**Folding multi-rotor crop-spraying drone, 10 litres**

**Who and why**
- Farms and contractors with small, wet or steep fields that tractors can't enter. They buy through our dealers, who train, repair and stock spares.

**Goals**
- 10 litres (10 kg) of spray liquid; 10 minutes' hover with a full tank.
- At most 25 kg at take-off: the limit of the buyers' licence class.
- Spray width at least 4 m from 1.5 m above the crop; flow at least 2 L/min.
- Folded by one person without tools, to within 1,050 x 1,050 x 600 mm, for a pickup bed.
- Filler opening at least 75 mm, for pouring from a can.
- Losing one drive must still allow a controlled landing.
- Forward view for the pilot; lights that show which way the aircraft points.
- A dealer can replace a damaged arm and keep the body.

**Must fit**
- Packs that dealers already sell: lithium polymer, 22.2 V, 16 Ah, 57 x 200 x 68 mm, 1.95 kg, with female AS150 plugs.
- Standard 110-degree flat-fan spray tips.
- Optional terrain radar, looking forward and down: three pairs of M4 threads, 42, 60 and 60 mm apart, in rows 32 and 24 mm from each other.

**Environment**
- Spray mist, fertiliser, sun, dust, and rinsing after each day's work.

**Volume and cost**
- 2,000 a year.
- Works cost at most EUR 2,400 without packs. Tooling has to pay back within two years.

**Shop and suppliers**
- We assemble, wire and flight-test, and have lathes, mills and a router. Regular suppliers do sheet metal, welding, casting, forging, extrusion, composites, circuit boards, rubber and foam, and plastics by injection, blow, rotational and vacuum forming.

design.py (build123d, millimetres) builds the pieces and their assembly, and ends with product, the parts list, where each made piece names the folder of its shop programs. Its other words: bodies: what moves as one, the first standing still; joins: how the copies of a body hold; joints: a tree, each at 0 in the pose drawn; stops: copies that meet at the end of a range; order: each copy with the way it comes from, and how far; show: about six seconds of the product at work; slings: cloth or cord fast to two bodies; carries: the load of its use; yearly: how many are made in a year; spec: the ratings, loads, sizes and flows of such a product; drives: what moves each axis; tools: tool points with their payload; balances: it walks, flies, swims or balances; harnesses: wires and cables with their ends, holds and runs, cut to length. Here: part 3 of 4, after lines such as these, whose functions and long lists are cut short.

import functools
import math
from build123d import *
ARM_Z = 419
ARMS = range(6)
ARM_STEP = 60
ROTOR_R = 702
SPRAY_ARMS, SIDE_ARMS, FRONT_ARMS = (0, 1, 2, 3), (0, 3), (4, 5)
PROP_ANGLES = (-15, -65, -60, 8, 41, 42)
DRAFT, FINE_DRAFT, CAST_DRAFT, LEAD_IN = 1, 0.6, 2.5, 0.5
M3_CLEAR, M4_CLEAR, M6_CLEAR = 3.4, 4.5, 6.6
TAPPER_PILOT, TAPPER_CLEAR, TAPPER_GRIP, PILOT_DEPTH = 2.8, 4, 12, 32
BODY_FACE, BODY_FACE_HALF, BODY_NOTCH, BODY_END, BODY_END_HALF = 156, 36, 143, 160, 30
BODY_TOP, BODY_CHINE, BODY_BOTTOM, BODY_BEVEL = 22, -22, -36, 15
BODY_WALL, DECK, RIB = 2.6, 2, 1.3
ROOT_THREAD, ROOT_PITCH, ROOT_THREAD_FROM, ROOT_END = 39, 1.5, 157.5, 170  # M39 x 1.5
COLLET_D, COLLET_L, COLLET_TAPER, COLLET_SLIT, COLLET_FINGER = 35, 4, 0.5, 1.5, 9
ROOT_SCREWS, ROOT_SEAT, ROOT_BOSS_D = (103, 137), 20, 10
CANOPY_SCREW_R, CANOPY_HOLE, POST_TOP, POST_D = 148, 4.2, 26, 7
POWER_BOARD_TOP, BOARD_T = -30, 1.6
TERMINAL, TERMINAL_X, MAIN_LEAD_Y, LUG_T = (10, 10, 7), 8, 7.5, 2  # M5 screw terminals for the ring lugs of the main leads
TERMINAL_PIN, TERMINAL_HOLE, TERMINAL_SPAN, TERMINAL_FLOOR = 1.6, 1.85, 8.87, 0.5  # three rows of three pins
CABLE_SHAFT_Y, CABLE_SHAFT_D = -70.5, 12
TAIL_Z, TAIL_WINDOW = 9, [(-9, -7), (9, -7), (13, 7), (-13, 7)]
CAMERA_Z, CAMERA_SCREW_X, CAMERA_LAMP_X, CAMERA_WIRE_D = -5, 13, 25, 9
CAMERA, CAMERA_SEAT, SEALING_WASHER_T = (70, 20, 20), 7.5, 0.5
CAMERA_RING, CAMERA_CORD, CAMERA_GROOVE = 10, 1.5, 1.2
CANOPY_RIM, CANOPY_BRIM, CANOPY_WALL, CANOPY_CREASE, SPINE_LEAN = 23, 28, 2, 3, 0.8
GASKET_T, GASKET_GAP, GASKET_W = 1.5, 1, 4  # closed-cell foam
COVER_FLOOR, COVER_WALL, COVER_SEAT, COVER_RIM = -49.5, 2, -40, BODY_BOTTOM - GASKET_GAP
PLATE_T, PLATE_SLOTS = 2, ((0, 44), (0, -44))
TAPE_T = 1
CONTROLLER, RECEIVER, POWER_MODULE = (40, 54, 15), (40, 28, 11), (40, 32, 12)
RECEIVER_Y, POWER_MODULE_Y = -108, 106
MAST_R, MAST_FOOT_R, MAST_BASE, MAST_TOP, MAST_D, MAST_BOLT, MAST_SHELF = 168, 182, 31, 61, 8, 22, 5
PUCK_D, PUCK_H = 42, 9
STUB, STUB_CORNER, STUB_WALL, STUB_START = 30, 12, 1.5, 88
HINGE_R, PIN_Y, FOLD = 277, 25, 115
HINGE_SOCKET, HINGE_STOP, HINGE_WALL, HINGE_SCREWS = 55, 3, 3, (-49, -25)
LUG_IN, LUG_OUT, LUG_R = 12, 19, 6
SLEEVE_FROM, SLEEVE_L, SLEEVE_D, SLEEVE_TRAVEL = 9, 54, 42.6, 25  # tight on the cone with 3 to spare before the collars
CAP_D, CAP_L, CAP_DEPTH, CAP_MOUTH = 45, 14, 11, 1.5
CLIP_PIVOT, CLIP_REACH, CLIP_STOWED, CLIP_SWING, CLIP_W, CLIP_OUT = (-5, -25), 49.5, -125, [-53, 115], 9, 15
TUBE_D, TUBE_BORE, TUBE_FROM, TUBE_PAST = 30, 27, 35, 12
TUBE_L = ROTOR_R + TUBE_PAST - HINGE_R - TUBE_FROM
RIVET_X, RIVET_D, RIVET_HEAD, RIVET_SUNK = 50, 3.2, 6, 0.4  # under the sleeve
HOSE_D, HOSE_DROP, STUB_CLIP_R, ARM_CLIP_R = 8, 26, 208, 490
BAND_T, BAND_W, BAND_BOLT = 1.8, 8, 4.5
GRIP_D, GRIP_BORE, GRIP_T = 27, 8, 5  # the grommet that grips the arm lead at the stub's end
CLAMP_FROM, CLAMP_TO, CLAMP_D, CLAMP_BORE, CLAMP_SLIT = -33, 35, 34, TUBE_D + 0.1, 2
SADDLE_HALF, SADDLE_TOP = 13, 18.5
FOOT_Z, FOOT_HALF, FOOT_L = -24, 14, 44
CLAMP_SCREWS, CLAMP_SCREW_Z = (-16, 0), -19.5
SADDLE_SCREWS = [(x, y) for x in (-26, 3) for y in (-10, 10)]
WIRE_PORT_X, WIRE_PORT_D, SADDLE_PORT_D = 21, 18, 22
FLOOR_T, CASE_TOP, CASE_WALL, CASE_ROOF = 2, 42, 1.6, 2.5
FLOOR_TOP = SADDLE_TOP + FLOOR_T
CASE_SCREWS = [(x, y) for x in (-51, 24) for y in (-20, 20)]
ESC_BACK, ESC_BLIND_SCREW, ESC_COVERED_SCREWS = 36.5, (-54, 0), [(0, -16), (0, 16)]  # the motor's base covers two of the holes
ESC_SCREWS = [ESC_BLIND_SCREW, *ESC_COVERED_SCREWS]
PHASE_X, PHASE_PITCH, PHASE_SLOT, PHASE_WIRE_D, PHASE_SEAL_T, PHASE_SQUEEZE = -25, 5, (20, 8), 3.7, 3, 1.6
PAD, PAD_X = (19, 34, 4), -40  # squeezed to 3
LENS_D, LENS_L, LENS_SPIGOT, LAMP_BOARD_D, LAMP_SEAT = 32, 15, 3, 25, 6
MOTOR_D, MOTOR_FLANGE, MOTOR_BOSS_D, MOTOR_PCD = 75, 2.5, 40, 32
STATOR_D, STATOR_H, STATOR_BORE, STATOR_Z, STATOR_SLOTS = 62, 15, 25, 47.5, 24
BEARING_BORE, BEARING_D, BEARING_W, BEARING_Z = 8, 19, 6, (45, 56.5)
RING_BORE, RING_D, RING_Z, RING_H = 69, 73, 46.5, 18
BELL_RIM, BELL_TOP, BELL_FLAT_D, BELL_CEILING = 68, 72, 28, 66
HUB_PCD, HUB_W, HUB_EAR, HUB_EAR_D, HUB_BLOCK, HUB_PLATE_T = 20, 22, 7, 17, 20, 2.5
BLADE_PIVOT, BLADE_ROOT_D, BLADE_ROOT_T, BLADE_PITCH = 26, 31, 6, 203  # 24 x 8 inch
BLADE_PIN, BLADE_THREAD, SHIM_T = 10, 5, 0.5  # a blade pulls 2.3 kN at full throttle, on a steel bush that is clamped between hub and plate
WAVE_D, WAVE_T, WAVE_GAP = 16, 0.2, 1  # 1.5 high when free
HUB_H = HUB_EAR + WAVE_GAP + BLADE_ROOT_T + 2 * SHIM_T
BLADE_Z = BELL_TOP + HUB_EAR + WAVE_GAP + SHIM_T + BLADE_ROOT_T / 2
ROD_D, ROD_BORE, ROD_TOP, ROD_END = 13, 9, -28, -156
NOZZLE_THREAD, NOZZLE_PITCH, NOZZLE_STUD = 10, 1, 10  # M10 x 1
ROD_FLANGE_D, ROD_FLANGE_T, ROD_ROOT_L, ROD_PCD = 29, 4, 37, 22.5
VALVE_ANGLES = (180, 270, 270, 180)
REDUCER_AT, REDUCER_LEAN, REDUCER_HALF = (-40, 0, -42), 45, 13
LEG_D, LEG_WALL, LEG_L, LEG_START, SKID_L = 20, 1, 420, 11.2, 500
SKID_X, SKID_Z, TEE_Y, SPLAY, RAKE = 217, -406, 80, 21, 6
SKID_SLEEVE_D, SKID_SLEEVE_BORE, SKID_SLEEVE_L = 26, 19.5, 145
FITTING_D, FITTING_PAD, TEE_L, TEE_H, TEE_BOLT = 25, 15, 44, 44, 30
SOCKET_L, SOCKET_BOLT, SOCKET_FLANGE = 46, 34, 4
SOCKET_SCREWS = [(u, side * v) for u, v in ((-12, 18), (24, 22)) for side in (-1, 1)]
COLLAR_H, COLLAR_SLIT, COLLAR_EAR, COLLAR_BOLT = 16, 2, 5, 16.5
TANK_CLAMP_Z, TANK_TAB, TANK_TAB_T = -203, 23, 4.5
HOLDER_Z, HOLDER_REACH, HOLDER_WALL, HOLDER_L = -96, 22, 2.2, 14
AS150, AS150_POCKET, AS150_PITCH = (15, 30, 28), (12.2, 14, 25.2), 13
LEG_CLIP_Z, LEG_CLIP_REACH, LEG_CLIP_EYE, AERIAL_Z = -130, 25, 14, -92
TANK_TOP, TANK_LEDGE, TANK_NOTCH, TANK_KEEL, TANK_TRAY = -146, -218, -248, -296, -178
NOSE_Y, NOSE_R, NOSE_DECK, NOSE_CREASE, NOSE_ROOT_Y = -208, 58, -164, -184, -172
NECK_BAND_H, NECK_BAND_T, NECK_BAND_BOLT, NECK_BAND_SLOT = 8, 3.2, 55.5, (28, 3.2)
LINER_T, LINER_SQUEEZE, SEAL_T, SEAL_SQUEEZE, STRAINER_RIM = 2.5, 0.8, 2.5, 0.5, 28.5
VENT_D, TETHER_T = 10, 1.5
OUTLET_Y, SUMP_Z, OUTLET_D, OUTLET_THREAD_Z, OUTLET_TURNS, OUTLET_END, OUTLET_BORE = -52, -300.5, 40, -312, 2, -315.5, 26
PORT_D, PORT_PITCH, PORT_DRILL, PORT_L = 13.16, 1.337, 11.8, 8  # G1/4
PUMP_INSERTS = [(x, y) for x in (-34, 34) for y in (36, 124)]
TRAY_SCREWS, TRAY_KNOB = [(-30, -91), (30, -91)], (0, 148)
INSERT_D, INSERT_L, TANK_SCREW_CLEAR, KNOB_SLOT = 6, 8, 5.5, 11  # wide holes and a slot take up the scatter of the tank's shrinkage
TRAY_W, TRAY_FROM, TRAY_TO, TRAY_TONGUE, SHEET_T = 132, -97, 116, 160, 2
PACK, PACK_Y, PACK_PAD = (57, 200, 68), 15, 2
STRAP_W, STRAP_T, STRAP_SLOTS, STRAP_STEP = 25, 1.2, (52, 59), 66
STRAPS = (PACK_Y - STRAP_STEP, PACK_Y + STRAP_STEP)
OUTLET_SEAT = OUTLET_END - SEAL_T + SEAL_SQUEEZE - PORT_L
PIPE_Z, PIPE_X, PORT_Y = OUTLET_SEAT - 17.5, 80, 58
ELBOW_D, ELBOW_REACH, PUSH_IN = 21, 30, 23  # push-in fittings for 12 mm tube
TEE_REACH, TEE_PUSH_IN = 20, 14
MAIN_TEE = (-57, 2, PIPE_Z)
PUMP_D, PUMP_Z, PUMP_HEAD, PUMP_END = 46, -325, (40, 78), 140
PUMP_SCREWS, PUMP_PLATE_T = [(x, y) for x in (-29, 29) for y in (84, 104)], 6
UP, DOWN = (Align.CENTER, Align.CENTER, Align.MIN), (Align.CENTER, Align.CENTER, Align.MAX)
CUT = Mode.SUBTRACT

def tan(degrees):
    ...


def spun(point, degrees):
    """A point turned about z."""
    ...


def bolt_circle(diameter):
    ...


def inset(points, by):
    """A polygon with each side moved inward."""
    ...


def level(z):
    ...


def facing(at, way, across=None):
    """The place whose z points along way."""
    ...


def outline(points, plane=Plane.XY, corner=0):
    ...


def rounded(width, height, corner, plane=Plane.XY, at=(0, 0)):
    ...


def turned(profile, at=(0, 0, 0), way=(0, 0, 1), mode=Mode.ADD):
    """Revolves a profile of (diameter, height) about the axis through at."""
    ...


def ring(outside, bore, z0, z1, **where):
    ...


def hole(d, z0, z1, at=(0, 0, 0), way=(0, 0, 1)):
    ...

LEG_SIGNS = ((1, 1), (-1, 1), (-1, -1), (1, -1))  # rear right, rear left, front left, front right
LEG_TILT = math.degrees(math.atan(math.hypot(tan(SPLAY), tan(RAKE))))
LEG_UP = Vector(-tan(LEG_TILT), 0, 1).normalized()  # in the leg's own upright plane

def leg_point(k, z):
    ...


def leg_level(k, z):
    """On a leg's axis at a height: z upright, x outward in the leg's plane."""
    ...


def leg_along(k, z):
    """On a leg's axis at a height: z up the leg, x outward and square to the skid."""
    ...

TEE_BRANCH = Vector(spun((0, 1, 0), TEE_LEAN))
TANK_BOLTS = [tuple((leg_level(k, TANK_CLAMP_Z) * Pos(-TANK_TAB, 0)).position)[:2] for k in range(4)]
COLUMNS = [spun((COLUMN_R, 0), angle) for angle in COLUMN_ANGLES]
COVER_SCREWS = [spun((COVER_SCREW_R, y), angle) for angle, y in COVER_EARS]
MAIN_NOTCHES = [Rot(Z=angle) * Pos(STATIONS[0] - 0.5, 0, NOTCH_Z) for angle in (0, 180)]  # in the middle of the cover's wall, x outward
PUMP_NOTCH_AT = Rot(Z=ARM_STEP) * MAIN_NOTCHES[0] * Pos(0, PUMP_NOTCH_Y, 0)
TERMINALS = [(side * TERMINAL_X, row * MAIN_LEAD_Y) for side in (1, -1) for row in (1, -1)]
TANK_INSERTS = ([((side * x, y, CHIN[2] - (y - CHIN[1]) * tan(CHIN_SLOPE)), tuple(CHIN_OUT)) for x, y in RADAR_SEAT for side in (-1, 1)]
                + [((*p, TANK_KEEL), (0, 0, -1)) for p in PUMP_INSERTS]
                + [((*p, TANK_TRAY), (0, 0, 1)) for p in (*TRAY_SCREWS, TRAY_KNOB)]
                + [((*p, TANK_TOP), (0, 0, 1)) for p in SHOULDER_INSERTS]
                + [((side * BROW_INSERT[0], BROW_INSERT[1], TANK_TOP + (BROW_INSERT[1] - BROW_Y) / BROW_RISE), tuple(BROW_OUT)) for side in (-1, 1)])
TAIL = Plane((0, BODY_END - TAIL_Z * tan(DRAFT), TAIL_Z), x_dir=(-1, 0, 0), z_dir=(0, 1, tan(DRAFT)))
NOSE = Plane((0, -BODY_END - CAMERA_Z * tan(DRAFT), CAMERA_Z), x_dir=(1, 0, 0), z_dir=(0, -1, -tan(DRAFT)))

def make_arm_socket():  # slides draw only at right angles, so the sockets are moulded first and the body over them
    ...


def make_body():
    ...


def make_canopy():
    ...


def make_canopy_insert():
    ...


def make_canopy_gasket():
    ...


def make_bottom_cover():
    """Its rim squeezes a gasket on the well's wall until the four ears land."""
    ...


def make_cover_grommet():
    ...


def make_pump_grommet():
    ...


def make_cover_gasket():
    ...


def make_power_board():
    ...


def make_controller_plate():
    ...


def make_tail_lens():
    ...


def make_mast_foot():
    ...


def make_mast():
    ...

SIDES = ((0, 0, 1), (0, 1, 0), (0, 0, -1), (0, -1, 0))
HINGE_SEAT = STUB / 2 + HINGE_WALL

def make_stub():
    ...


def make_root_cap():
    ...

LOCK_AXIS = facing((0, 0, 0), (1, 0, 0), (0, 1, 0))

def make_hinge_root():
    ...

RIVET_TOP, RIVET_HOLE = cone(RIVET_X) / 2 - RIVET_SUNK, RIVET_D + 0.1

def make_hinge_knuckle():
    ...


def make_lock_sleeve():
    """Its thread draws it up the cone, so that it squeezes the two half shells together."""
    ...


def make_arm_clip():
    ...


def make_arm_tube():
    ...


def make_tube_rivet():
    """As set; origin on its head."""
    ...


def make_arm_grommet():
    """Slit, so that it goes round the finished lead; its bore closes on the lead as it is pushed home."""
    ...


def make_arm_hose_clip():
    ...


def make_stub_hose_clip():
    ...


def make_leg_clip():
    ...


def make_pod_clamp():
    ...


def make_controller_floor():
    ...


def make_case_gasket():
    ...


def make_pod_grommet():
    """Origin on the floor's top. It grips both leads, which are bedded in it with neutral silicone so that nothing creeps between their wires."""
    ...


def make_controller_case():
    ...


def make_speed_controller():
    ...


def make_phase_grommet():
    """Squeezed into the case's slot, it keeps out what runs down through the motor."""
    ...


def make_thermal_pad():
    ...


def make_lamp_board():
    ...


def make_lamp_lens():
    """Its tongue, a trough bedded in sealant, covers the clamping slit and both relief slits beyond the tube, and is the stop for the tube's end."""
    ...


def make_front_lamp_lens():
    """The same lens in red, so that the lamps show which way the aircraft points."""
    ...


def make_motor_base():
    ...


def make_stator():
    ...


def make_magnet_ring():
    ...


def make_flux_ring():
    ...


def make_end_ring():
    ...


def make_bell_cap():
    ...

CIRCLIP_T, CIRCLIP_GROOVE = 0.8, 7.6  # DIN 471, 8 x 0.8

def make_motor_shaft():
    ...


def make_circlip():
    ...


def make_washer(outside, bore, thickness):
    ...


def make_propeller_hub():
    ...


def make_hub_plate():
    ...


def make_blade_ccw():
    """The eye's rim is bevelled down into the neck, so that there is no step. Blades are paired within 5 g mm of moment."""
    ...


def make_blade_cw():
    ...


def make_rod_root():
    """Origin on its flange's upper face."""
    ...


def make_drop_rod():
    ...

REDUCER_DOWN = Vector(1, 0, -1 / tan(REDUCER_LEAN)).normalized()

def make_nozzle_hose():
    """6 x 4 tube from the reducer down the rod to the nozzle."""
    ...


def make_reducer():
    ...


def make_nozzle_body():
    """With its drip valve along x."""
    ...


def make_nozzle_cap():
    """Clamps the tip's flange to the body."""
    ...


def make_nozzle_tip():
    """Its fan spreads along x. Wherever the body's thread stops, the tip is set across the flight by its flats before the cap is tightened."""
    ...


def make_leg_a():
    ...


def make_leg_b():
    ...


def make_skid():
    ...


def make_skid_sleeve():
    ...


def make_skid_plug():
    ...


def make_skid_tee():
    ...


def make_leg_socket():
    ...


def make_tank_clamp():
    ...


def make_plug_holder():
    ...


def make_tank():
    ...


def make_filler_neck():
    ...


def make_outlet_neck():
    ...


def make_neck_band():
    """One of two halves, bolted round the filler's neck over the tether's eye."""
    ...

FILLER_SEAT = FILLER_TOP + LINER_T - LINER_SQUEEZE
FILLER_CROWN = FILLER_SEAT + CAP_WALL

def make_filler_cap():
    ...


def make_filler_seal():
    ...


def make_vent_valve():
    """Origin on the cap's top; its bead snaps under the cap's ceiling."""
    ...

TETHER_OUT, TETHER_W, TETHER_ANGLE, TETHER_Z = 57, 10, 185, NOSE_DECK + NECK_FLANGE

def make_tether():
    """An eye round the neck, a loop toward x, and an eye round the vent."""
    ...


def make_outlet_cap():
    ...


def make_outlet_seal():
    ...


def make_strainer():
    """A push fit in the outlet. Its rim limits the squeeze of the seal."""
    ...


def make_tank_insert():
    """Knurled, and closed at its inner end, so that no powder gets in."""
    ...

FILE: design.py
def make_battery_plate():
    side = [(TRAY_W / 2, TRAY_FROM), (TRAY_W / 2, TRAY_TO), (16, TRAY_TO), (16, TRAY_TONGUE)]
    with BuildPart() as plate:
        extrude(outline(side + [(-x, y) for x, y in side[::-1]], corner=8), SHEET_T)
        with BuildSketch():
            for way in (-1, 1):
                with Locations(*((way * 27, y) for y in range(-68, 98, 18))):
                    SlotOverall(46, 5, rotation=way * -35)
                with Locations(*((way * x, PACK_Y + y) for x in STRAP_SLOTS for y in (-STRAP_STEP, 0, STRAP_STEP))):
                    SlotOverall(STRAP_W + 7, 3, rotation=90)
            with Locations(*((0, PACK_Y + y) for y in (-60, 0, 60))):
                SlotOverall(30, 3, rotation=90)
            with Locations(TRAY_KNOB):
                SlotOverall(KNOB_SLOT, TANK_SCREW_CLEAR, rotation=90)
        extrude(amount=SHEET_T, mode=CUT)
        with Locations(*TRAY_SCREWS):
            Hole(TANK_SCREW_CLEAR / 2)
    return plate.part


def make_battery_pad():
    with BuildPart() as pad:
        extrude(rounded(PACK[0] - 8, PACK[1] - 8, 4), PACK_PAD)
    return pad.part


def make_pump_plate():
    ys = [y for _, y in PUMP_INSERTS]
    with BuildPart() as plate:
        extrude(rounded(82, max(ys) - min(ys) + 14, 7, at=(0, (max(ys) + min(ys)) / 2)), PUMP_PLATE_T)
        extrude(rounded(46, 78, 6, at=(0, (max(ys) + min(ys)) / 2)), PUMP_PLATE_T, mode=CUT)
        with Locations(*PUMP_INSERTS):
            Hole(TANK_SCREW_CLEAR / 2)
        with Locations(*PUMP_SCREWS):
            Hole(2)  # M4
    return plate.part


# ---------------------------------------------------------------- bought units and fasteners

def make_battery():
    with BuildPart() as pack:
        Box(*PACK, align=UP)
        fillet(pack.edges(), 4)
        with Locations((0, PACK[1] / 2, PACK[2] - 8)):
            Box(20, 12, 4.5, mode=CUT)  # balance socket for the charger, JST XH 7
    return pack.part


def make_battery_strap():
    """Round both packs and through the plate's outer slots; origin on the plate's underside."""
    top = SHEET_T + PACK_PAD + PACK[2]
    side = [(STRAP_SLOTS[1] - 1.5, 0), (STRAP_SLOTS[1] - 1.5, SHEET_T), (PACK[0], top - 2.3), (PACK[0] - 2.3, top)]
    loop = side + [(-x, z) for x, z in side[::-1]]
    with BuildPart() as strap:
        extrude(outline(inset(loop, -STRAP_T), Plane.XZ), STRAP_W / 2, both=True)
        extrude(outline(loop, Plane.XZ), STRAP_W / 2, both=True, mode=CUT)
    return strap.part


def make_battery_socket():
    """The AS150's pin half, its mouth toward y; the live half, on the pack, has the sleeves."""
    floor = AS150[1] / 2 - AS150_POCKET[1]
    with BuildPart() as socket:
        Box(*AS150)
        extrude(rounded(AS150[0] + 3, AS150[2] + 3, 2, Plane.XZ.offset(-HOLDER_L / 2)), -2)  # this flange takes the push
        with Locations((0, floor + AS150_POCKET[1] / 2)):
            Box(*AS150_POCKET, mode=CUT)
        for row in (-1, 1):
            ring(7, 0, floor, floor + 12, at=(0, 0, row * AS150_PITCH / 2), way=(0, 1, 0))
    return socket.part


def make_power_terminal():
    with BuildPart() as terminal:
        Box(*TERMINAL, align=UP)
        hole(5, TERMINAL_FLOOR, TERMINAL[2])  # M5
        with GridLocations(TERMINAL_SPAN / 2, TERMINAL_SPAN / 2, 3, 3):
            Cylinder(TERMINAL_PIN / 2, BOARD_T + 0.9, align=DOWN)
    return terminal.part


def push_in(tube, reach, ways):
    """A push-in fitting for a tube of that outside diameter, with a port along each way."""
    body, depth = (ELBOW_D, PUSH_IN) if tube == 12 else (LEG_CLIP_EYE, TEE_PUSH_IN)
    with BuildPart() as fitting:
        Sphere(body / 2 - 0.7, rotation=(35, 25, 10))
        for way in ways:
            turned([(0, 0), (body - 3, 0), (body - 3, body / 2), (body, body / 2 + 1), (body, reach - 3), (tube + 2, reach - 3), (tube + 2, reach - 1.5),
                    (body - 1, reach - 1.5), (body - 1, reach), (0, reach)], way=way)
        Sphere(tube / 3 + 0.5, rotation=(35, 25, 10), mode=CUT)
        for way in ways:
            turned([(0, 0), (tube * 2 / 3, 0), (tube * 2 / 3, reach - depth), (tube, reach - depth), (tube, reach), (0, reach)], way=way, mode=CUT)
    return fitting.part


def make_union_elbow():
    return push_in(12, ELBOW_REACH, [(1, 0, 0), (0, 1, 0)])


def make_branch_tee():
    return push_in(HOSE_D, TEE_REACH, [(0, 0, 1), (0, 0, -1), (1, 0, 0)])


def make_main_tee():
    """8-12-8: the 12 mm stem points along y."""
    stem = PORT_Y - MAIN_TEE[1] - ELBOW_REACH + PUSH_IN
    with BuildPart() as tee:
        add(push_in(HOSE_D, TEE_REACH, [(1, 0, 0), (-1, 0, 0)]))
        turned([(0, 0), (10, 0), (10, 8), (12, 9), (12, stem), (0, stem)], way=(0, 1, 0))
        hole(7, 0, stem, way=(0, 1, 0))
    return tee.part


def make_outlet_elbow():
    """G1/4 stud up along z from its seat, where its own O-ring seals; the 12 mm port points along x."""
    drop = OUTLET_SEAT - PIPE_Z
    with BuildPart() as elbow:
        with Locations((0, 0, -drop)):
            add(push_in(12, ELBOW_REACH, [(1, 0, 0)]))
        turned([(0, -drop), (14, -drop), (14, 0), (13.16, 0), (13.16, 7), (0, 7)])
        with BuildSketch():
            RegularPolygon(8, 6, major_radius=False)
        extrude(amount=-5.5)
        hole(8.4, -drop, 7)
    return elbow.part


def make_flow_meter():
    """Along y, with 12 mm stems that stand in the elbows."""
    half = (PORT_Y - OUTLET_Y) / 2 - ELBOW_REACH + PUSH_IN
    with BuildPart() as meter:
        ring(12, 0, -half, half, way=(0, 1, 0))
        turned([(0, -8), (28, -8), (30, -7), (30, 10), (22, 11), (22, 15), (0, 15)])
        with Locations((0, 0, 4)), PolarLocations(16, 4, 45):
            Cylinder(3, 10)
        hole(8, -half, half, way=(0, 1, 0))
    return meter.part


PUMP_SEAT, PUMP_FOOT = TANK_KEEL - PUMP_PLATE_T, 6.5
PUMP_STEMS = (MAIN_TEE[0] + ELBOW_REACH - PUSH_IN, PIPE_X - ELBOW_REACH + PUSH_IN)


def make_pump_case():
    """Drawn in its place under the tank: diaphragm head in front, motor behind."""
    with BuildPart() as pump:
        extrude(rounded(PUMP_D, 50, 6, Plane.XZ.offset(-PUMP_HEAD[1]), (0, PUMP_Z - 2)), PUMP_HEAD[1] - PUMP_HEAD[0])
        turned([(0, PUMP_HEAD[1]), (PUMP_D - 1, PUMP_HEAD[1]), (PUMP_D - 1, PUMP_END - 3), (PUMP_D - 7, PUMP_END), (0, PUMP_END)], at=(0, 0, PUMP_Z), way=(0, 1, 0))
        extrude(rounded(68, 32, 5, level(PUMP_SEAT - PUMP_FOOT), (0, 94)), PUMP_FOOT)
        ring(12, 0, *PUMP_STEMS, at=(0, PORT_Y, PIPE_Z), way=(1, 0, 0))
        with Locations(Plane((0, PUMP_HEAD[0], PUMP_Z - 2), (1, 0, 0), (0, -1, 0))), GridLocations(36, 21, 2, 3):
            Cylinder(2.7, 2, align=UP)  # the head's screws
        hole(8, *PUMP_STEMS, (0, PORT_Y, PIPE_Z), (1, 0, 0))
        for p in PUMP_SCREWS:
            hole(M4_CLEAR, PUMP_SEAT - PUMP_FOOT, PUMP_SEAT, (*p, 0))
        turned([(0, 54), (16, 54), (16, 68), (5.1, 68), (5.1, 89.9), (29, 89.9), (29, 120.1), (5.1, 120.1), (5.1, PUMP_END), (0, PUMP_END)], at=(0, 0, PUMP_Z), way=(0, 1, 0), mode=CUT)
    return pump.part


def make_pump_rotor():
    with BuildPart() as rotor:
        turned([(0, 56), (5, 56), (5, 90), (28, 90), (28, 120), (5, 120), (5, PUMP_END - 1), (0, PUMP_END - 1)], way=(0, 1, 0))
        ring(12, 0, 56, 64, at=(0, 0, -1.2), way=(0, 1, 0))  # eccentric
    return rotor.part


# JST GH sockets of the modules: x, the end that they face along y, pins
SOCKET_Z = 6
CONTROLLER_SOCKETS = {"outputs": (8, 1, 10), "power": (-9, 1, 6), "radio": (-9, -1, 4), "gps": (9, -1, 4), "radar": (0, -1, 4)}  # the radar's stays free
RECEIVER_SOCKETS = {"link": (-13, 1, 4), "camera": (0, -1, 4)}
POWER_MODULE_SOCKETS = {"out": (8, -1, 6), "lamp": (12, 1, 4)}


def module(size, sockets):
    with BuildPart() as case:
        extrude(rounded(size[0], size[1], 3), size[2])
        chamfer(case.edges().group_by(Axis.Z)[-1], 1.5)
        for x, end, pins in sockets.values():
            with Locations((x, end * size[1] / 2, SOCKET_Z)):
                Box(1.25 * pins + 1.6, 6.4, 4.5, mode=CUT)
    return case.part


def make_flight_controller():
    return module(CONTROLLER, CONTROLLER_SOCKETS)


def make_radio_receiver():
    return module(RECEIVER, RECEIVER_SOCKETS)


def make_power_module():
    return module(POWER_MODULE, POWER_MODULE_SOCKETS)


def make_mounting_pad():
    with BuildPart() as pad:
        Box(34, 24, TAPE_T, align=UP)
    return pad.part


def make_status_lamp():
    with BuildPart() as lamp:
        extrude(rounded(32, 20, 2), -7)
        Cylinder(4, 1.5, align=UP)
    return lamp.part


def make_gps_receiver():
    with BuildPart() as puck:
        turned([(MAST_D + 0.1, -6), (13, -6), (14, 0), (PUCK_D - 8, 0), (PUCK_D, 3), (PUCK_D, 6), (PUCK_D - 6, PUCK_H), (8, PUCK_H), (6, PUCK_H + 3), (0, PUCK_H + 3), (0, 4), (MAST_D + 0.1, 4)])
    return puck.part


def make_camera():
    """z is its line of sight; origin on its back."""
    with BuildPart() as camera:
        extrude(rounded(CAMERA[0], CAMERA[1], 9), CAMERA[2])
        chamfer(camera.edges().group_by(Axis.Z)[-1], 1)
        turned([(0, CAMERA[2]), (15, CAMERA[2]), (14, CAMERA[2] + 6), (10, CAMERA[2] + 6), (8, CAMERA[2] + 4.5), (0, CAMERA[2] + 5)])
        for side in (-1, 1):
            hole(14, CAMERA[2] - 2, CAMERA[2], (side * CAMERA_LAMP_X, 0, 0))
            hole(TAPPER_CLEAR, 0, CAMERA[2], (side * CAMERA_SCREW_X, 0, 0))
            hole(7.4, CAMERA_SEAT, CAMERA[2], (side * CAMERA_SCREW_X, 0, 0))
        ring(CAMERA_RING + 2 * CAMERA_CORD + 0.6, CAMERA_RING - 0.4, 0, CAMERA_GROOVE, mode=CUT)
    return camera.part


def make_camera_seal():
    with BuildPart() as seal:
        Torus((CAMERA_RING + CAMERA_CORD) / 2, CAMERA_CORD / 2)
    return seal.part


def make_headlamp():
    with BuildPart() as lamp:
        turned([(0, 0), (14, 0), (14, 2.5), (9, 4), (0, 4.5)])
    return lamp.part


AERIAL_WAY = Vector(0.64, 0, -0.77).normalized()


def make_aerial():
    with BuildPart() as aerial:
        Cylinder(7, 22)
        chamfer(aerial.edges().filter_by(GeomType.CIRCLE), 1)
        turned([(0, 0), (5, 0), (4, 54), (2, 55), (0, 55)], at=(0, 0, -3), way=AERIAL_WAY)
    return aerial.part


def make_grommet(panel_hole, bore, flange):
    """For a 2 mm panel under z = 0."""
    with BuildPart() as grommet:
        turned([(bore, 2), (flange - 1, 2), (flange, 1), (flange, 0), (panel_hole, 0), (panel_hole, -2), (flange, -2), (flange, -3), (flange - 1, -4), (bore, -4)])
    return grommet.part


def make_screw(d, length, button=False):
    """ISO 4762 cap screw, or ISO 7380 button head."""
    head, high, key = (1.9 * d, 0.55 * d, {3: 2, 4: 2.5, 5: 3}[d]) if button else ({3: 5.5, 4: 7, 5: 8.5, 6: 10}[d], d, {3: 2.5, 4: 3, 5: 4, 6: 5}[d])
    crown = [(head, 0.15 * high), (0.85 * head, 0.6 * high), (0.5 * head, high)] if button else [(head, 0.9 * high), (0.9 * head, high)]
    with BuildPart() as screw:
        turned([(0, -length), (0.77 * d, -length), (d, 0.12 * d - length), (d, 0), (head, 0), *crown, (0, high)])
        with BuildSketch(level(high)):
            RegularPolygon(key / 2, 6, major_radius=False)
        extrude(amount=-0.55 * high, mode=CUT)
    return screw.part


def make_tapping_screw():
    with BuildPart() as screw:
        turned([(0, -16), (0.7, -16), (3.5, -13.2), (3.5, 0), (6.6, 0), (6.6, 1.7), (4.5, 2.9), (0, 2.9)])
        with Locations((0, 0, 2.9)):
            Box(3.6, 0.8, 3, mode=CUT)
            Box(0.8, 3.6, 3, mode=CUT)
    return screw.part


def make_lock_nut(d):
    """ISO 10511."""
    flats, hexagon, high = {3: (5.5, 2.4, 4), 5: (8, 4.7, 6.2), 6: (10, 5.2, 7)}[d]
    with BuildPart() as nut:
        with BuildSketch():
            RegularPolygon(flats / 2, 6, major_radius=False)
        extrude(amount=hexagon)
        turned([(0, hexagon), (0.94 * flats, hexagon), (0.8 * flats, high), (0, high)])
        Hole(d / 2)
    return nut.part


def make_bearing_outer_ring():
    with BuildPart() as outer:
        ring(BEARING_D, 11.6, 0, BEARING_W)
        ring(12, 10.7, 2, BEARING_W - 2)  # the row of balls
    return outer.part


def make_bearing_inner_ring():
    with BuildPart() as inner:
        ring(11.5, BEARING_BORE, 0, BEARING_W)
        ring(12, 10.6, 1.98, BEARING_W - 1.98, mode=CUT)  # raceway
    return inner.part


def make_wave_washer():
    """Three waves, at their working height."""
    wave = (WAVE_GAP - WAVE_T) / 2
    rims = [Edge.make_spline([spun((d / 2, 0, wave * (1 + math.cos(math.radians(3 * angle)))), angle) for angle in range(0, 360, 10)], periodic=True) for d in (BLADE_PIN + 0.2, WAVE_D)]
    with BuildPart() as washer:
        extrude(Face.make_surface_from_curves(*rims), WAVE_T, (0, 0, 1))
    return washer.part


def make_thumb_screw():
    with BuildPart() as screw:
        turned([(0, -8), (3.2, -8), (4, -7.6), (4, 0), (8, 0), (8, 6), (15, 6), (16, 6.5), (16, 9), (15, 9.5), (0, 9.5)])
    return screw.part


# ---------------------------------------------------------------- places in the product

CENTRE = Pos(0, 0, ARM_Z)
OVER, ALONG_X = Rot(X=180), Rot(Y=90)
ARM = [CENTRE * Rot(Z=ARM_STEP * k) for k in ARMS]
HINGE = [arm * Pos(HINGE_R, 0, 0) for arm in ARM]
CLIP = [hinge * Pos(CLIP_PIVOT) for hinge in HINGE]
POD = [arm * Pos(ROTOR_R, 0, 0) for arm in ARM]
LAMP = [pod * Pos(CLAMP_TO, 0, 0) * ALONG_X for pod in POD]
ROTOR = [POD[k] * Rot(Z=PROP_ANGLES[k] - ARM_STEP * k) for k in ARMS]
PIVOTS = [[rotor * Rot(Z=angle) * Pos(BLADE_PIVOT, 0, 0) for angle in (0, 180)] for rotor in ROTOR]
SPRAY = [POD[k] for k in SPRAY_ARMS]
NOZZLE = [pod * Rot(Z=angle - ARM_STEP * k) for k, pod, angle in zip(SPRAY_ARMS, SPRAY, VALVE_ANGLES)]
LEGS = range(4)
LEG_SOCKET = [CENTRE * leg_level(k, BODY_BOTTOM) for k in LEGS]
LEG = [CENTRE * leg_along(k, SKID_Z) * Pos(0, 0, LEG_START) for k in LEGS]
TEE = [CENTRE * facing(leg_point(k, SKID_Z), (sy, 0, sx * sy * tan(SPLAY)), (0, sy, 0)) for k, (sx, sy) in enumerate(LEG_SIGNS)]
SKID = [CENTRE * facing((side * SKID_X, 0, SKID_Z), (0, 1, 0), (side, 0, tan(SPLAY))) for side in (1, -1)]
SKID_ENDS = [skid * turn * Pos(0, 0, SKID_L / 2) for skid in SKID for turn in (Pos(), OVER)]
TANK_CLAMP = [CENTRE * leg_level(k, TANK_CLAMP_Z) for k in LEGS]
HOLDER = [CENTRE * leg_along(k, HOLDER_Z) for k in (0, 1)]
BATTERY_SOCKET = [holder * Pos(-HOLDER_REACH, 0, 0) * Rot(X=180 * k) for k, holder in enumerate(HOLDER)]
BOARD_UNDER = CENTRE * Pos(0, 0, POWER_BOARD_TOP - BOARD_T)
TERMINAL_AT = [BOARD_UNDER * Pos(p) * OVER for p in TERMINALS]
LEG_CLIP = [CENTRE * leg_along(k, z) * Rot(Z=turn) for k, z, turn in ((0, LEG_CLIP_Z, -90), (1, LEG_CLIP_Z, 90), (3, AERIAL_Z, -90))]
ARM_HOSE_CLIP = [ARM[k] * Pos(ARM_CLIP_R, 0, 0) * ALONG_X for k in SPRAY_ARMS]

STUB_HOSE_CLIP = [ARM[k] * Pos(STUB_CLIP_R, 0, 0) * ALONG_X for k in SIDE_ARMS]
BRANCH_TEE = [clip * Pos(LEG_CLIP_REACH, 0, 12.5) * Rot(Z=turn) for clip, turn in zip(LEG_CLIP, (90, -90))]
AERIAL = LEG_CLIP[2] * Pos(LEG_CLIP_REACH, 0, 0) * Rot(Z=90)
MAST_FOOT, MAST = ARM[0] * Pos(MAST_FOOT_R, 0, 0) * ALONG_X, ARM[0] * Pos(MAST_R, 0, 0)
CAMERA_AT, TAIL_AT = CENTRE * NOSE.location, CENTRE * TAIL.location
CAMERA_SCREWS = [CAMERA_AT * Pos(side * CAMERA_SCREW_X, 0, 0) for side in (-1, 1)]
SEALED_SCREWS = [arm * Pos(CANOPY_SCREW_R, 0, CANOPY_BRIM) for arm in ARM] + [place * Pos(0, 0, CAMERA_SEAT) for place in CAMERA_SCREWS]
NOSE_WALL = BODY_WALL + (BODY_TOP - CAMERA_Z) * tan(FINE_DRAFT) + CAMERA_Z * tan(DRAFT)
STATUS_AT = CENTRE * facing((0, BODY_END - BODY_WALL - (BODY_TOP - TAIL_Z) * tan(FINE_DRAFT), TAIL_Z), (0, 1, -tan(FINE_DRAFT)), (-1, 0, 0))
MODULES = [CENTRE * Pos(0, y, z) for y, z in ((0, BODY_TOP + PLATE_T), (RECEIVER_Y, BODY_TOP), (POWER_MODULE_Y, BODY_TOP))]
PACKS = [CENTRE * Pos(side * PACK[0] / 2, PACK_Y, TANK_TRAY + SHEET_T + PACK_PAD) for side in (1, -1)]
NECK_BAND = [CENTRE * Pos(0, NOSE_Y, TETHER_Z + TETHER_T + NECK_BAND_H / 2) * Rot(Z=turn) for turn in (0, 180)]
ACROSS = Rot(X=-90)
# Through bolts: the middle of each, z toward its head
CROSS_BOLTS = ([socket * Pos(LEG_UP * -SOCKET_BOLT) * ACROSS for socket in LEG_SOCKET] + [tee * Pos(TEE_BRANCH * TEE_BOLT) for tee in TEE] + TEE)
COLLAR_BOLTS = ([place * Pos(COLLAR_BOLT, 0, 0) * ACROSS for place in (*(clamp * Rot(Y=-LEG_TILT) for clamp in TANK_CLAMP), *HOLDER)]
                + [MAST_FOOT * Pos(0, MAST_BOLT, 0) * Rot(Y=-90)] + [half * Pos(0, NECK_BAND_BOLT, 0) * ALONG_X for half in NECK_BAND])
BAND_BOLTS = [place * Pos(size / 2 + BAND_BOLT, 0, 0) * ACROSS * Rot(Z=30) for places, size in ((ARM_HOSE_CLIP, TUBE_D), (STUB_HOSE_CLIP, STUB), (LEG_CLIP, LEG_D)) for place in places]

if __name__ == "__main__":
    screw, nut = functools.cache(make_screw), functools.cache(make_lock_nut)
    short, medium, m4, tapper = screw(3, 6, True), screw(3, 8, True), screw(4, 8, True), make_tapping_screw()

    def each(piece, places, *then):
        """A copy at every place, or at every further place from each."""
        return [place * step * piece for place in places for step in then or [Pos()]]

    assembly = Compound(children=[
        CENTRE * make_body(),  # Body-1
        *each(make_arm_socket(), ARM),  # Arm socket
        CENTRE * make_canopy(),  # Canopy-1
        CENTRE * Pos(0, 0, BODY_TOP) * make_canopy_gasket(),  # Canopy gasket-1
        *each(make_canopy_insert(), ARM, Pos(CANOPY_SCREW_R, 0, POST_TOP)),  # Canopy insert
        *each(make_washer(7, 3.2, SEALING_WASHER_T), SEALED_SCREWS),  # Sealing washer
        *each(medium, SEALED_SCREWS[:-2], Pos(0, 0, SEALING_WASHER_T)),  # Canopy screw
        BOARD_UNDER * make_power_board(),  # Power board-1
        *each(tapper, [BOARD_UNDER * Pos(p) * OVER for p in COLUMNS]),  # Power board screw
        *each(make_power_terminal(), TERMINAL_AT),  # Power terminal
        *each(screw(5, 8, True), TERMINAL_AT, Pos(0, 0, TERMINAL[2] + LUG_T)),  # Terminal screw
        CENTRE * Pos(0, 0, BODY_BOTTOM - GASKET_T) * make_cover_gasket(),  # Cover gasket-1
        CENTRE * make_bottom_cover(),  # Bottom cover-1
        *each(tapper, [CENTRE * Pos(*p, COVER_SEAT) * OVER for p in COVER_SCREWS]),  # Cover screw
        *each(make_cover_grommet(), [CENTRE], *MAIN_NOTCHES),  # Cover grommet
        CENTRE * PUMP_NOTCH_AT * make_pump_grommet(),  # Pump grommet-1
        CENTRE * Pos(0, CABLE_SHAFT_Y, BODY_TOP) * make_grommet(CABLE_SHAFT_D, 8, 15),  # Deck grommet-1
        CENTRE * Pos(0, 0, BODY_TOP) * make_controller_plate(),  # Controller plate-1
        *each(tapper, [CENTRE * Pos(*p, BODY_TOP + PLATE_T) for p in COLUMNS]),  # Plate screw
        *each(make_mounting_pad(), MODULES),  # Mounting pad
        MODULES[0] * Pos(0, 0, TAPE_T) * make_flight_controller(),  # Flight controller-1
        MODULES[1] * Pos(0, 0, TAPE_T) * make_radio_receiver(),  # Radio receiver-1
        MODULES[2] * Pos(0, 0, TAPE_T) * make_power_module(),  # Power module-1
        TAIL_AT * make_tail_lens(),  # Tail lens-1
        STATUS_AT * make_status_lamp(),  # Status lamp-1
        CAMERA_AT * make_camera(),  # Camera-1
        CAMERA_AT * Pos(0, 0, CAMERA_GROOVE / 2) * make_camera_seal(),  # Camera seal-1
        *each(make_headlamp(), [CAMERA_AT * Pos(side * CAMERA_LAMP_X, 0, CAMERA[2] - 2) for side in (-1, 1)]),  # Headlamp
        *each(screw(3, 16, True), SEALED_SCREWS[-2:], Pos(0, 0, SEALING_WASHER_T)),  # Camera screw
        *each(nut(3), CAMERA_SCREWS, Pos(0, 0, -NOSE_WALL) * OVER),  # Camera nut
        MAST_FOOT * make_mast_foot(),  # Mast foot-1
        MAST * Pos(0, 0, MAST_BASE) * make_mast(),  # Mast-1
        MAST * Pos(0, 0, MAST_BASE - MAST_SHELF) * OVER * screw(3, 10, True),  # Mast screw-1
        MAST * Pos(0, 0, MAST_TOP) * make_gps_receiver(),  # GPS receiver-1
        AERIAL * make_aerial(),  # Aerial-1

        *each(make_stub(), ARM, Pos(STUB_START, 0, 0)),  # Stub
        *each(make_root_cap(), ARM, Pos(ROOT_END - CAP_L, 0, 0) * ALONG_X),  # Root cap
        *each(medium, ARM, *(facing((x, 0, 0), way) * Pos(0, 0, ROOT_SEAT) for way in SIDES[::2] for x in ROOT_SCREWS)),  # Root screw
        *each(make_hinge_root(), HINGE),  # Hinge root
        *each(short, HINGE, *(facing((x, 0, 0), way) * Pos(0, 0, HINGE_SEAT) for way in SIDES for x in HINGE_SCREWS)),  # Hinge screw
        *each(make_hinge_knuckle(), HINGE),  # Hinge knuckle
        *each(screw(5, 45), HINGE, Pos(0, PIN_Y, LUG_OUT)),  # Hinge bolt
        *each(nut(5), HINGE, Pos(0, PIN_Y, -LUG_OUT) * OVER),  # Hinge nut
        *each(make_lock_sleeve(), HINGE, LOCK_AXIS * Pos(0, 0, SLEEVE_FROM)),  # Lock sleeve
        *each(make_arm_clip(), CLIP, Rot(Z=CLIP_STOWED)),  # Arm clip
        *each(screw(3, 35), CLIP, Pos(0, 0, CLIP_OUT)),  # Clip bolt
        *each(nut(3), CLIP, Pos(0, 0, -CLIP_OUT) * OVER),  # Clip nut
        *each(make_arm_tube(), HINGE, Pos(TUBE_FROM, 0, 0)),  # Arm tube
        *each(make_tube_rivet(), HINGE, *(facing((RIVET_X, 0, 0), way) * Pos(0, 0, RIVET_TOP) for way in SIDES[1::2])),  # Tube rivet
        *each(make_arm_grommet(), ARM, Pos(STUB_START - GRIP_T, 0, 0) * ALONG_X * Rot(Z=90)),  # Arm grommet

        *each(make_pod_clamp(), POD),  # Pod clamp
        *each(screw(3, 25), POD, *(Pos(x, FOOT_HALF, CLAMP_SCREW_Z) * ACROSS for x in CLAMP_SCREWS)),  # Clamp screw
        *each(make_controller_floor(), POD, Pos(0, 0, SADDLE_TOP)),  # Controller floor
        *each(make_pod_grommet(), POD, Pos(WIRE_PORT_X, 0, FLOOR_TOP)),  # Pod grommet
        *each(medium, POD, *(Pos(*p, FLOOR_TOP) for p in SADDLE_SCREWS)),  # Saddle screw
        *each(make_case_gasket(), POD, Pos(0, 0, FLOOR_TOP)),  # Case gasket
        *each(make_controller_case(), POD),  # Controller case
        *each(make_phase_grommet(), POD, Pos(PHASE_X, 0, CASE_TOP - PHASE_SEAL_T)),  # Phase grommet
        *each(medium, POD, *(Pos(*p, SADDLE_TOP) * OVER for p in CASE_SCREWS)),  # Case screw
        *each(make_thermal_pad(), POD, Pos(PAD_X, 0, ESC_BACK)),  # Thermal pad
        *each(make_speed_controller(), POD, Pos(0, 0, ESC_BACK) * OVER),  # Speed controller
        *each(short, POD, *(Pos(*p, ESC_BACK - BOARD_T) * OVER for p in ESC_SCREWS)),  # Board screw
        *each(make_lamp_lens(), [LAMP[k] for k in ARMS if k not in FRONT_ARMS]),  # Lamp lens
        *each(make_front_lamp_lens(), [LAMP[k] for k in FRONT_ARMS]),  # Front lamp lens
        *each(make_lamp_board(), LAMP, Pos(0, 0, LAMP_SEAT - BOARD_T)),  # Lamp board
        *each(make_motor_base(), POD),  # Motor base
        *each(m4, POD, *(Pos(*p, CASE_TOP - CASE_ROOF) * OVER for p in bolt_circle(MOTOR_PCD))),  # Motor screw
        *each(make_stator(), POD, Pos(0, 0, STATOR_Z)),  # Motor stator
        *each(make_bearing_outer_ring(), POD, *(Pos(0, 0, z) for z in BEARING_Z)),  # Bearing outer ring
        *each(make_bearing_inner_ring(), ROTOR, *(Pos(0, 0, z) for z in BEARING_Z)),  # Bearing inner ring
        *each(make_motor_shaft(), ROTOR),  # Motor shaft
        *each(make_circlip(), ROTOR, Pos(0, 0, BEARING_Z[0] - CIRCLIP_T)),  # Shaft circlip
        *each(make_bell_cap(), ROTOR),  # Bell cap
        *each(make_flux_ring(), ROTOR, Pos(0, 0, RING_Z)),  # Flux ring
        *each(make_magnet_ring(), ROTOR, Pos(0, 0, STATOR_Z)),  # Rotor magnets
        *each(make_end_ring(), ROTOR),  # End ring
        *each(make_propeller_hub(), ROTOR, Pos(0, 0, BELL_TOP)),  # Propeller hub
        *each(make_hub_plate(), ROTOR, Pos(0, 0, BELL_TOP + HUB_H)),  # Hub plate
        *each(screw(3, 22, True), ROTOR, *(Pos(*p, BELL_TOP + HUB_H + HUB_PLATE_T) for p in bolt_circle(HUB_PCD))),  # Hub screw
        *each(make_blade_ccw(), sum(PIVOTS[::2], []), Pos(0, 0, BLADE_Z)),  # Blade CCW
        *each(make_blade_cw(), sum(PIVOTS[1::2], []), Pos(0, 0, BLADE_Z)),  # Blade CW
        *each(make_wave_washer(), sum(PIVOTS, []), Pos(0, 0, BELL_TOP + HUB_EAR)),  # Wave washer
        *each(make_washer(WAVE_D, BLADE_PIN + 0.1, SHIM_T), sum(PIVOTS, []), *(Pos(0, 0, BLADE_Z) * side * Pos(0, 0, BLADE_ROOT_T / 2) for side in (OVER, Pos()))),  # Blade washer
        *each(make_washer(BLADE_PIN, BLADE_THREAD + 0.1, HUB_H - HUB_EAR), sum(PIVOTS, []), Pos(0, 0, BELL_TOP + HUB_EAR)),  # Blade bush
        *each(screw(BLADE_THREAD, 18, True), sum(PIVOTS, []), Pos(0, 0, BELL_TOP + HUB_H + HUB_PLATE_T)),  # Blade screw

        *each(make_rod_root(), SPRAY, Pos(0, 0, FOOT_Z)),  # Rod root
        *each(medium, SPRAY, *(Pos(*p, FOOT_Z - ROD_FLANGE_T) * OVER for p in bolt_circle(ROD_PCD))),  # Rod screw
        *each(make_drop_rod(), SPRAY),  # Drop rod
        *each(make_nozzle_hose(), SPRAY),  # Nozzle hose
        *each(make_reducer(), SPRAY, facing(REDUCER_AT, REDUCER_DOWN)),  # Hose union
        *each(make_nozzle_body(), NOZZLE),  # Nozzle body
        *each(make_nozzle_cap(), NOZZLE),  # Nozzle cap
        *each(make_nozzle_tip(), [Pos(nozzle.position) for nozzle in NOZZLE]),  # Nozzle tip
        *each(make_stub_hose_clip(), STUB_HOSE_CLIP),  # Stub hose clip
        *each(make_arm_hose_clip(), ARM_HOSE_CLIP),  # Arm hose clip

        *each(make_leg_socket(), LEG_SOCKET),  # Leg socket
        *each(tapper, LEG_SOCKET, *(Pos(*p, -SOCKET_FLANGE) * OVER for p in SOCKET_SCREWS)),  # Socket screw
        *each(make_leg_a(), LEG[::2]),  # Leg A
        *each(make_leg_b(), LEG[1::2]),  # Leg B
        *each(make_skid_tee(), TEE),  # Skid tee
        *each(make_skid(), SKID),  # Skid
        *each(make_skid_sleeve(), SKID_ENDS, Pos(0, 0, -SKID_SLEEVE_L)),  # Skid sleeve
        *each(make_skid_plug(), SKID_ENDS),  # Skid plug
        *each(screw(3, 35), CROSS_BOLTS, Pos(0, 0, FITTING_PAD)),  # Cross bolt
        *each(nut(3), CROSS_BOLTS, Pos(0, 0, -FITTING_PAD) * OVER),  # Cross nut
        *each(make_tank_clamp(), TANK_CLAMP),  # Tank clamp
        *each(make_plug_holder(), HOLDER),  # Plug holder
        *each(make_battery_socket(), BATTERY_SOCKET),  # Battery socket
        *each(screw(3, 16), COLLAR_BOLTS, Pos(0, 0, COLLAR_EAR)),  # Collar bolt
        *each(nut(3), COLLAR_BOLTS, Pos(0, 0, -COLLAR_EAR) * OVER),  # Collar nut
        *each(make_leg_clip(), LEG_CLIP),  # Leg clip
        *each(screw(3, 16), BAND_BOLTS, Pos(0, 0, COLLAR_EAR)),  # Band bolt
        *each(nut(3), BAND_BOLTS, Pos(0, 0, -COLLAR_EAR) * OVER),  # Band nut

        CENTRE * make_tank(),  # Tank-1
        CENTRE * Pos(0, NOSE_Y, NOSE_DECK) * make_filler_neck(),  # Filler neck-1
        CENTRE * Pos(0, OUTLET_Y, SUMP_Z) * make_outlet_neck(),  # Outlet neck-1
        *each(make_neck_band(), NECK_BAND),  # Neck band
        *each(make_tank_insert(), [CENTRE * facing(at, out) for at, out in TANK_INSERTS]),  # Tank insert
        *each(screw(6, 45), [CENTRE * Pos(*p, TANK_NOTCH - 1.6) * OVER for p in TANK_BOLTS]),  # Tank bolt
        *each(make_washer(18, 6.4, 1.6), [CENTRE * Pos(*p, TANK_NOTCH) * OVER for p in TANK_BOLTS]),  # Tank washer
        *each(nut(6), TANK_CLAMP, Pos(-TANK_TAB, 0, TANK_LEDGE + TANK_TAB_T - TANK_CLAMP_Z) * Rot(Z=30)),  # Tank nut
        CENTRE * Pos(0, NOSE_Y, FILLER_SEAT) * make_filler_cap(),  # Filler cap-1
        CENTRE * Pos(0, NOSE_Y, FILLER_SEAT - LINER_T) * make_filler_seal(),  # Filler seal-1
        CENTRE * Pos(0, NOSE_Y, FILLER_CROWN) * make_vent_valve(),  # Vent valve-1
        CENTRE * Pos(0, NOSE_Y, TETHER_Z) * Rot(Z=TETHER_ANGLE) * make_tether(),  # Tether-1
        CENTRE * Pos(0, OUTLET_Y, OUTLET_END) * make_strainer(),  # Strainer-1
        CENTRE * Pos(0, OUTLET_Y, OUTLET_SEAT + PORT_L) * make_outlet_seal(),  # Outlet seal-1
        CENTRE * Pos(0, OUTLET_Y, OUTLET_SEAT) * make_outlet_cap(),  # Outlet cap-1
        CENTRE * Pos(0, OUTLET_Y, OUTLET_SEAT) * make_outlet_elbow(),  # Outlet elbow-1
        *each(make_union_elbow(), [CENTRE * Pos(x, y, PIPE_Z) * Rot(Z=turn) for x, y, turn in ((PIPE_X, OUTLET_Y, 90), (PIPE_X, PORT_Y, 180), (MAIN_TEE[0], PORT_Y, 270))]),  # Union elbow
        CENTRE * Pos(ELBOW_REACH - PUSH_IN, OUTLET_Y, PIPE_Z) * ALONG_X * make_washer(12, 8, PIPE_X - 2 * (ELBOW_REACH - PUSH_IN)),  # Suction tube-1
        CENTRE * Pos(PIPE_X, (OUTLET_Y + PORT_Y) / 2, PIPE_Z) * make_flow_meter(),  # Flow meter-1
        CENTRE * Pos(MAIN_TEE) * make_main_tee(),  # Main tee-1
        *each(make_branch_tee(), BRANCH_TEE),  # Branch tee
        CENTRE * Pos(0, 0, PUMP_SEAT) * make_pump_plate(),  # Pump plate-1
        CENTRE * make_pump_case(),  # Pump case-1
        CENTRE * Pos(0, 0, PUMP_Z) * make_pump_rotor(),  # Pump shaft-1
        *each(screw(4, 12, True), [CENTRE * Pos(*p, z) * OVER for points, z in ((PUMP_SCREWS, PUMP_SEAT - PUMP_FOOT), (PUMP_INSERTS, PUMP_SEAT)) for p in points]),  # Pump screw
        CENTRE * Pos(0, 0, TANK_TRAY) * make_battery_plate(),  # Battery plate-1
        *each(m4, [CENTRE * Pos(*p, TANK_TRAY + SHEET_T) for p in TRAY_SCREWS]),  # Tray screw
        CENTRE * Pos(*TRAY_KNOB, TANK_TRAY + SHEET_T) * make_thumb_screw(),  # Thumb screw-1
        *each(make_battery(), PACKS),  # Battery
        *each(make_battery_pad(), PACKS, Pos(0, 0, -PACK_PAD)),  # Battery pad
        *each(make_battery_strap(), [CENTRE * Pos(0, y, TANK_TRAY) for y in STRAPS]),  # Battery strap
    ])


# ---------------------------------------------------------------- the product

def at(place, *point):
    """A point of a place, in the product's frame."""
    return [round(v, 3) for v in (place * Pos(*point)).position]


def toward(place, *way):
    """A direction of a place, in the product's frame."""
    return [round(v, 6) for v in ((place * Pos(*way)).position - place.position).normalized()]


def one(piece, k):
    return f"{piece}-{k + 1}"


def some(piece, count, k=0):
    """The k-th set of so many copies."""
    return [one(piece, count * k + n) for n in range(count)]


def blades(k):
    return some("Blade CW" if k % 2 else "Blade CCW", 2, k // 2)


def leg(k):
    return one("Leg B" if k % 2 else "Leg A", k // 2)


def lamp_lens(k):
    return one("Front lamp lens", FRONT_ARMS.index(k)) if k in FRONT_ARMS else one("Lamp lens", k)


def made(material, finish, *names, **more):
    return {name: {"folder": name.lower().replace(" ", "_"), "material": material, "finish": finish, **more} for name in names}


def standard(size, *names):
    return {name: {"bought": size, "material": "stainless steel 304", "finish": "stainless steel"} for name in names}


def unit(name, material, finish, grams, **more):
    return {"bought": name, "material": material, "finish": finish, "grams": grams, **more}


def thread(male, d, pitch, start, end):
    return {"male": male, "d": d, "pitch": pitch, "from": list(start), "to": list(end)}


NYLON, ALLOY, SHEET, BLACK, SILVER = "PA6-GF30", "aluminium 6061-T6", "aluminium 5052-H32", "black plastic", "aluminium"
PUMP = "diaphragm pump 5 L/min with brushless motor 44 V 60 W and its own sensorless controller"
MOTOR_SET = "frameless brushless outrunner motor 6215, 150 KV, 44 V 510 W in hover: wound and varnished 24-slot stator and 28-pole magnet ring"
NOZZLE_UNIT, CAMERA_UNIT = "flat fan spray nozzle 110-015 with strainer and drip valve", "FPV camera 5 V 1.5 W with two LED lamps"
PIECES = {
    **made(NYLON, BLACK, "Arm socket", threads=[thread(True, ROOT_THREAD, ROOT_PITCH, (ROOT_THREAD_FROM, 0, 0), (ROOT_END - COLLET_L, 0, 0))]),
    **made(NYLON, BLACK, "Root cap", threads=[thread(False, ROOT_THREAD, ROOT_PITCH, (0, 0, CAP_MOUTH), (0, 0, CAP_DEPTH))]),
    **made(NYLON, BLACK, "Body", "Hinge root", "Hinge knuckle", "Lock sleeve", "Bottom cover", "Mast foot", "Rod root", "Leg socket", "Skid tee", "Tank clamp", "Plug holder"),
    **made(NYLON, BLACK, "Blade CCW", "Blade CW"),
    **made("PA6", BLACK, "Arm clip", "Stub hose clip", "Arm hose clip", "Leg clip", "Neck band"),
    **made("ASA", "#1447c8 plastic", "Canopy"),
    **made("foam", "black foam", "Canopy gasket", "Case gasket", "Cover gasket", "Skid sleeve", "Battery pad"),
    **made("phenolic laminate", BLACK, "Controller plate"),
    **made("FR4", "green plastic", "Power board", "Speed controller", "Lamp board"),
    **made("PC", "clear", "Tail lens"),
    **made("PC", "#25e08a plastic", "Lamp lens"),
    **made("PC", "#e5322d plastic", "Front lamp lens"),
    **made(ALLOY, "black anodised", "Stub", "Leg A", "Leg B", "Skid", "Mast", "Drop rod", "Motor base"),
    **made(ALLOY, SILVER, "Pod clamp", "Bell cap", "End ring", "Propeller hub"),
    **made(SHEET, SILVER, "Controller floor", "Hub plate"),
    **made(SHEET, "black anodised", "Battery plate", "Pump plate"),
    **made("aluminium A380", "#c9ccce paint", "Controller case"),
    **made("mild steel S235", "black paint", "Flux ring"),
    **made("stainless steel 420", "stainless steel", "Motor shaft"),
    **made("HDPE", "#e9ebe6 plastic", "Tank", "Filler neck", "Outlet neck"),
    **made("PP", BLACK, "Filler cap"),
    **made("PP", BLACK, "Outlet cap", threads=[thread(False, PORT_D, PORT_PITCH, (0, 0, 0), (0, 0, PORT_L))]),
    **made("rubber EPDM", "black rubber", "Tether", "Arm grommet"),
    **made("rubber FKM", "black rubber", "Outlet seal"),
    **made("foam", "white foam", "Filler seal"),  # closed-cell polyethylene
    **made("silicone", "black rubber", "Phase grommet", "Pod grommet", "Cover grommet", "Pump grommet"),
    "Arm tube": unit(f"carbon fibre tube 30 x 27 x {TUBE_L}, cross-drilled", "carbon fibre", "#222326 plastic", 84),
    "Tube rivet": unit("stainless blind rivet 3.2 x 8, countersunk, grip 3 to 5", "stainless steel 304", "stainless steel", 0.7, set=True),
    "Motor stator": unit(MOTOR_SET, "copper on silicon steel", "copper", 205),
    "Rotor magnets": unit(MOTOR_SET, "NdFeB", "nickel", 61),
    "Bearing outer ring": {"bought": "BEARING 698"},  # 698-2RS, with a sealing lip on each side
    "Bearing inner ring": {"bought": "BEARING 698"},
    "Shaft circlip": unit("shaft circlip DIN 471 8 x 0.8, groove 7.6 x 0.9", "spring steel", "blackened spring steel", 0.235, flexible=True),
    "Blade washer": unit("shim ring 10 x 16 x 0.5, stainless, DIN 988", "stainless steel 304", "stainless steel", 0.48),
    "Wave washer": unit("wave spring washer 10 x 16 x 0.2, stainless, for 10 mm shaft, 25 N", "stainless spring steel 301", "stainless steel", 0.19, flexible=True),
    "Blade bush": unit("spacer bush 10 x 5.1 x 8, hardened stainless steel, ground", "stainless steel 420", "stainless steel", 3.6),
    "Tank washer": unit("large washer ISO7093 M6, 18 x 1.6, stainless", "stainless steel 304", "stainless steel", 2.8),
    "Sealing washer": {"bought": "NYLON M3"},
    "Camera seal": {"bought": "ORING 10x1.5", "material": "rubber EPDM", "finish": "black rubber"},
    "Thermal pad": unit("soft thermal pad 4 mm, 5 W/mK, self-adhesive", "silicone", "grey rubber", 6.7),
    "Flight controller": unit("agricultural flight controller 5 V, three IMUs, two barometers", "ABS", "dark grey plastic", 56),
    "Radio receiver": unit("12-channel 2.4 GHz radio and video link 5 V", "ABS", BLACK, 17),
    "Power module": unit("power module 11 to 60 V in, 5 V 3 A out, fused, with CAN hub", "ABS", BLACK, 30),
    "Mounting pad": unit("double-sided foam mounting pad 34 x 24 x 1", "foam", "grey foam", 0.5),
    "Status lamp": unit("status LED module 5 V 0.5 W, self-adhesive", "ABS", BLACK, 8),
    "GPS receiver": unit("GNSS receiver with compass, CAN, 5 V", "ASA", BLACK, 24),
    "Camera": unit(CAMERA_UNIT, "ASA", BLACK, 36),
    "Headlamp": unit(CAMERA_UNIT, "PC", "#f4f1d0 plastic", 1),
    "Aerial": unit("2.4 GHz rod aerial with coax lead", "ASA", BLACK, 9),
    "Battery": unit("lithium polymer battery pack 6S 22.2 V 16 Ah 25 C, with built-in protection and thermistor, balance socket and female AS150 lead", "lithium polymer",
                    "#2a2c30 plastic", 1950),
    "Battery socket": unit("AS150 anti-spark connector, two 7 mm pins in a keyed shroud, 90 A without end, 300 A for seconds", "PA6", "#e0b020 plastic", 20),
    "Power terminal": unit("solder-in screw terminal M5, 10 x 10 x 7, nine pins, 85 A", "brass", "tin", 4.8, threads=[thread(False, 5, 0.8, (0, 0, TERMINAL[2]), (0, 0, TERMINAL_FLOOR))]),
    "Battery strap": unit("non-slip hook-and-loop battery strap 25 x 550, with buckle", "fabric", "black fabric", 13),
    "Deck grommet": unit("rubber grommet for a 12 mm hole, 12 x 8, 2 mm panel", "rubber", "black rubber", 0.95, flexible=True),
    "Skid plug": unit("ribbed end plug for round tube 20 x 1", "LDPE", BLACK, 1.8),
    "Tank insert": unit("closed-end knurled brass insert M4 x 8 for moulding in", "brass", "brass", 1.2, threads=[thread(False, 4, 0.7, (0, 0, 0), (0, 0, 0.8 - INSERT_L))]),
    "Vent valve": unit("snap-in tank vent valve for a 10 mm hole", "rubber FKM", "black rubber", 8),
    "Strainer": unit("tank outlet strainer, 50 mesh", "PP", "white plastic", 4),
    "Pump case": unit(PUMP, NYLON, BLACK, 300),
    "Pump shaft": unit(PUMP, "steel", "steel", 88),
    "Flow meter": unit("turbine flow meter 0.2 to 6 L/min, 5 to 24 V, 12 mm stems", "acetal (POM)", "white plastic", 38),
    "Outlet elbow": unit("all-plastic push-in swivel elbow for liquids, G1/4 stud, 12 mm tube, 10 bar", "acetal (POM)", BLACK, 16, threads=[thread(True, PORT_D, PORT_PITCH, (0, 0, 0), (0, 0, 7))]),
    "Union elbow": unit("push-in union elbow 12 mm, 10 bar", "acetal (POM)", BLACK, 14),
    "Main tee": unit("push-in stem tee 8-12-8, 10 bar", "acetal (POM)", BLACK, 12),
    "Branch tee": unit("push-in tee 8-8-8, 10 bar", "acetal (POM)", BLACK, 10),
    "Hose union": unit("push-in union 8 to 6 mm, 10 bar", "acetal (POM)", BLACK, 4),
    "Suction tube": unit("PU hose 12 x 8", "TPU", "clear", 4),
    "Nozzle hose": unit("PU hose 6 x 4", "TPU", "clear", 2.5),
    "Nozzle body": unit(NOZZLE_UNIT, "acetal (POM)", BLACK, 22, threads=[thread(True, NOZZLE_THREAD, NOZZLE_PITCH, (0, 0, ROD_END), (0, 0, ROD_END + NOZZLE_STUD))]),
    "Nozzle cap": unit(NOZZLE_UNIT, "acetal (POM)", "#0f8a62 plastic", 4.8),
    "Nozzle tip": unit(NOZZLE_UNIT, "acetal (POM)", "#0f8a62 plastic", 1.2),
    "Thumb screw": unit("knurled thumb screw M4 x 8, with collar and nylon locking patch, head 16 x 9.5", "stainless steel 303", "stainless steel", 8.4, threads=[thread(True, 4, 0.7, (0, 0, 0), (0, 0, -8))]),
    "Canopy insert": {"bought": "INSERT M3x4"},
    # Screws that go into tapped metal come with a dry patch of thread lock; all bolts have lock nuts.
    **standard("ISO7380 M3x6 thread lock", "Hinge screw", "Board screw"),
    **standard("ISO7380 M3x8 thread lock", "Root screw", "Saddle screw", "Case screw", "Rod screw"),
    **standard("ISO7380 M3x10 thread lock", "Mast screw"),
    **standard("ISO7380 M3x22 thread lock", "Hub screw"),
    **standard("ISO7380 M4x8 thread lock", "Motor screw", "Tray screw"),
    **standard("ISO7380 M4x12 thread lock", "Pump screw"),
    **standard("ISO7380 M5x8 thread lock", "Terminal screw"),
    **standard("ISO7380 M5x18 thread lock", "Blade screw"),
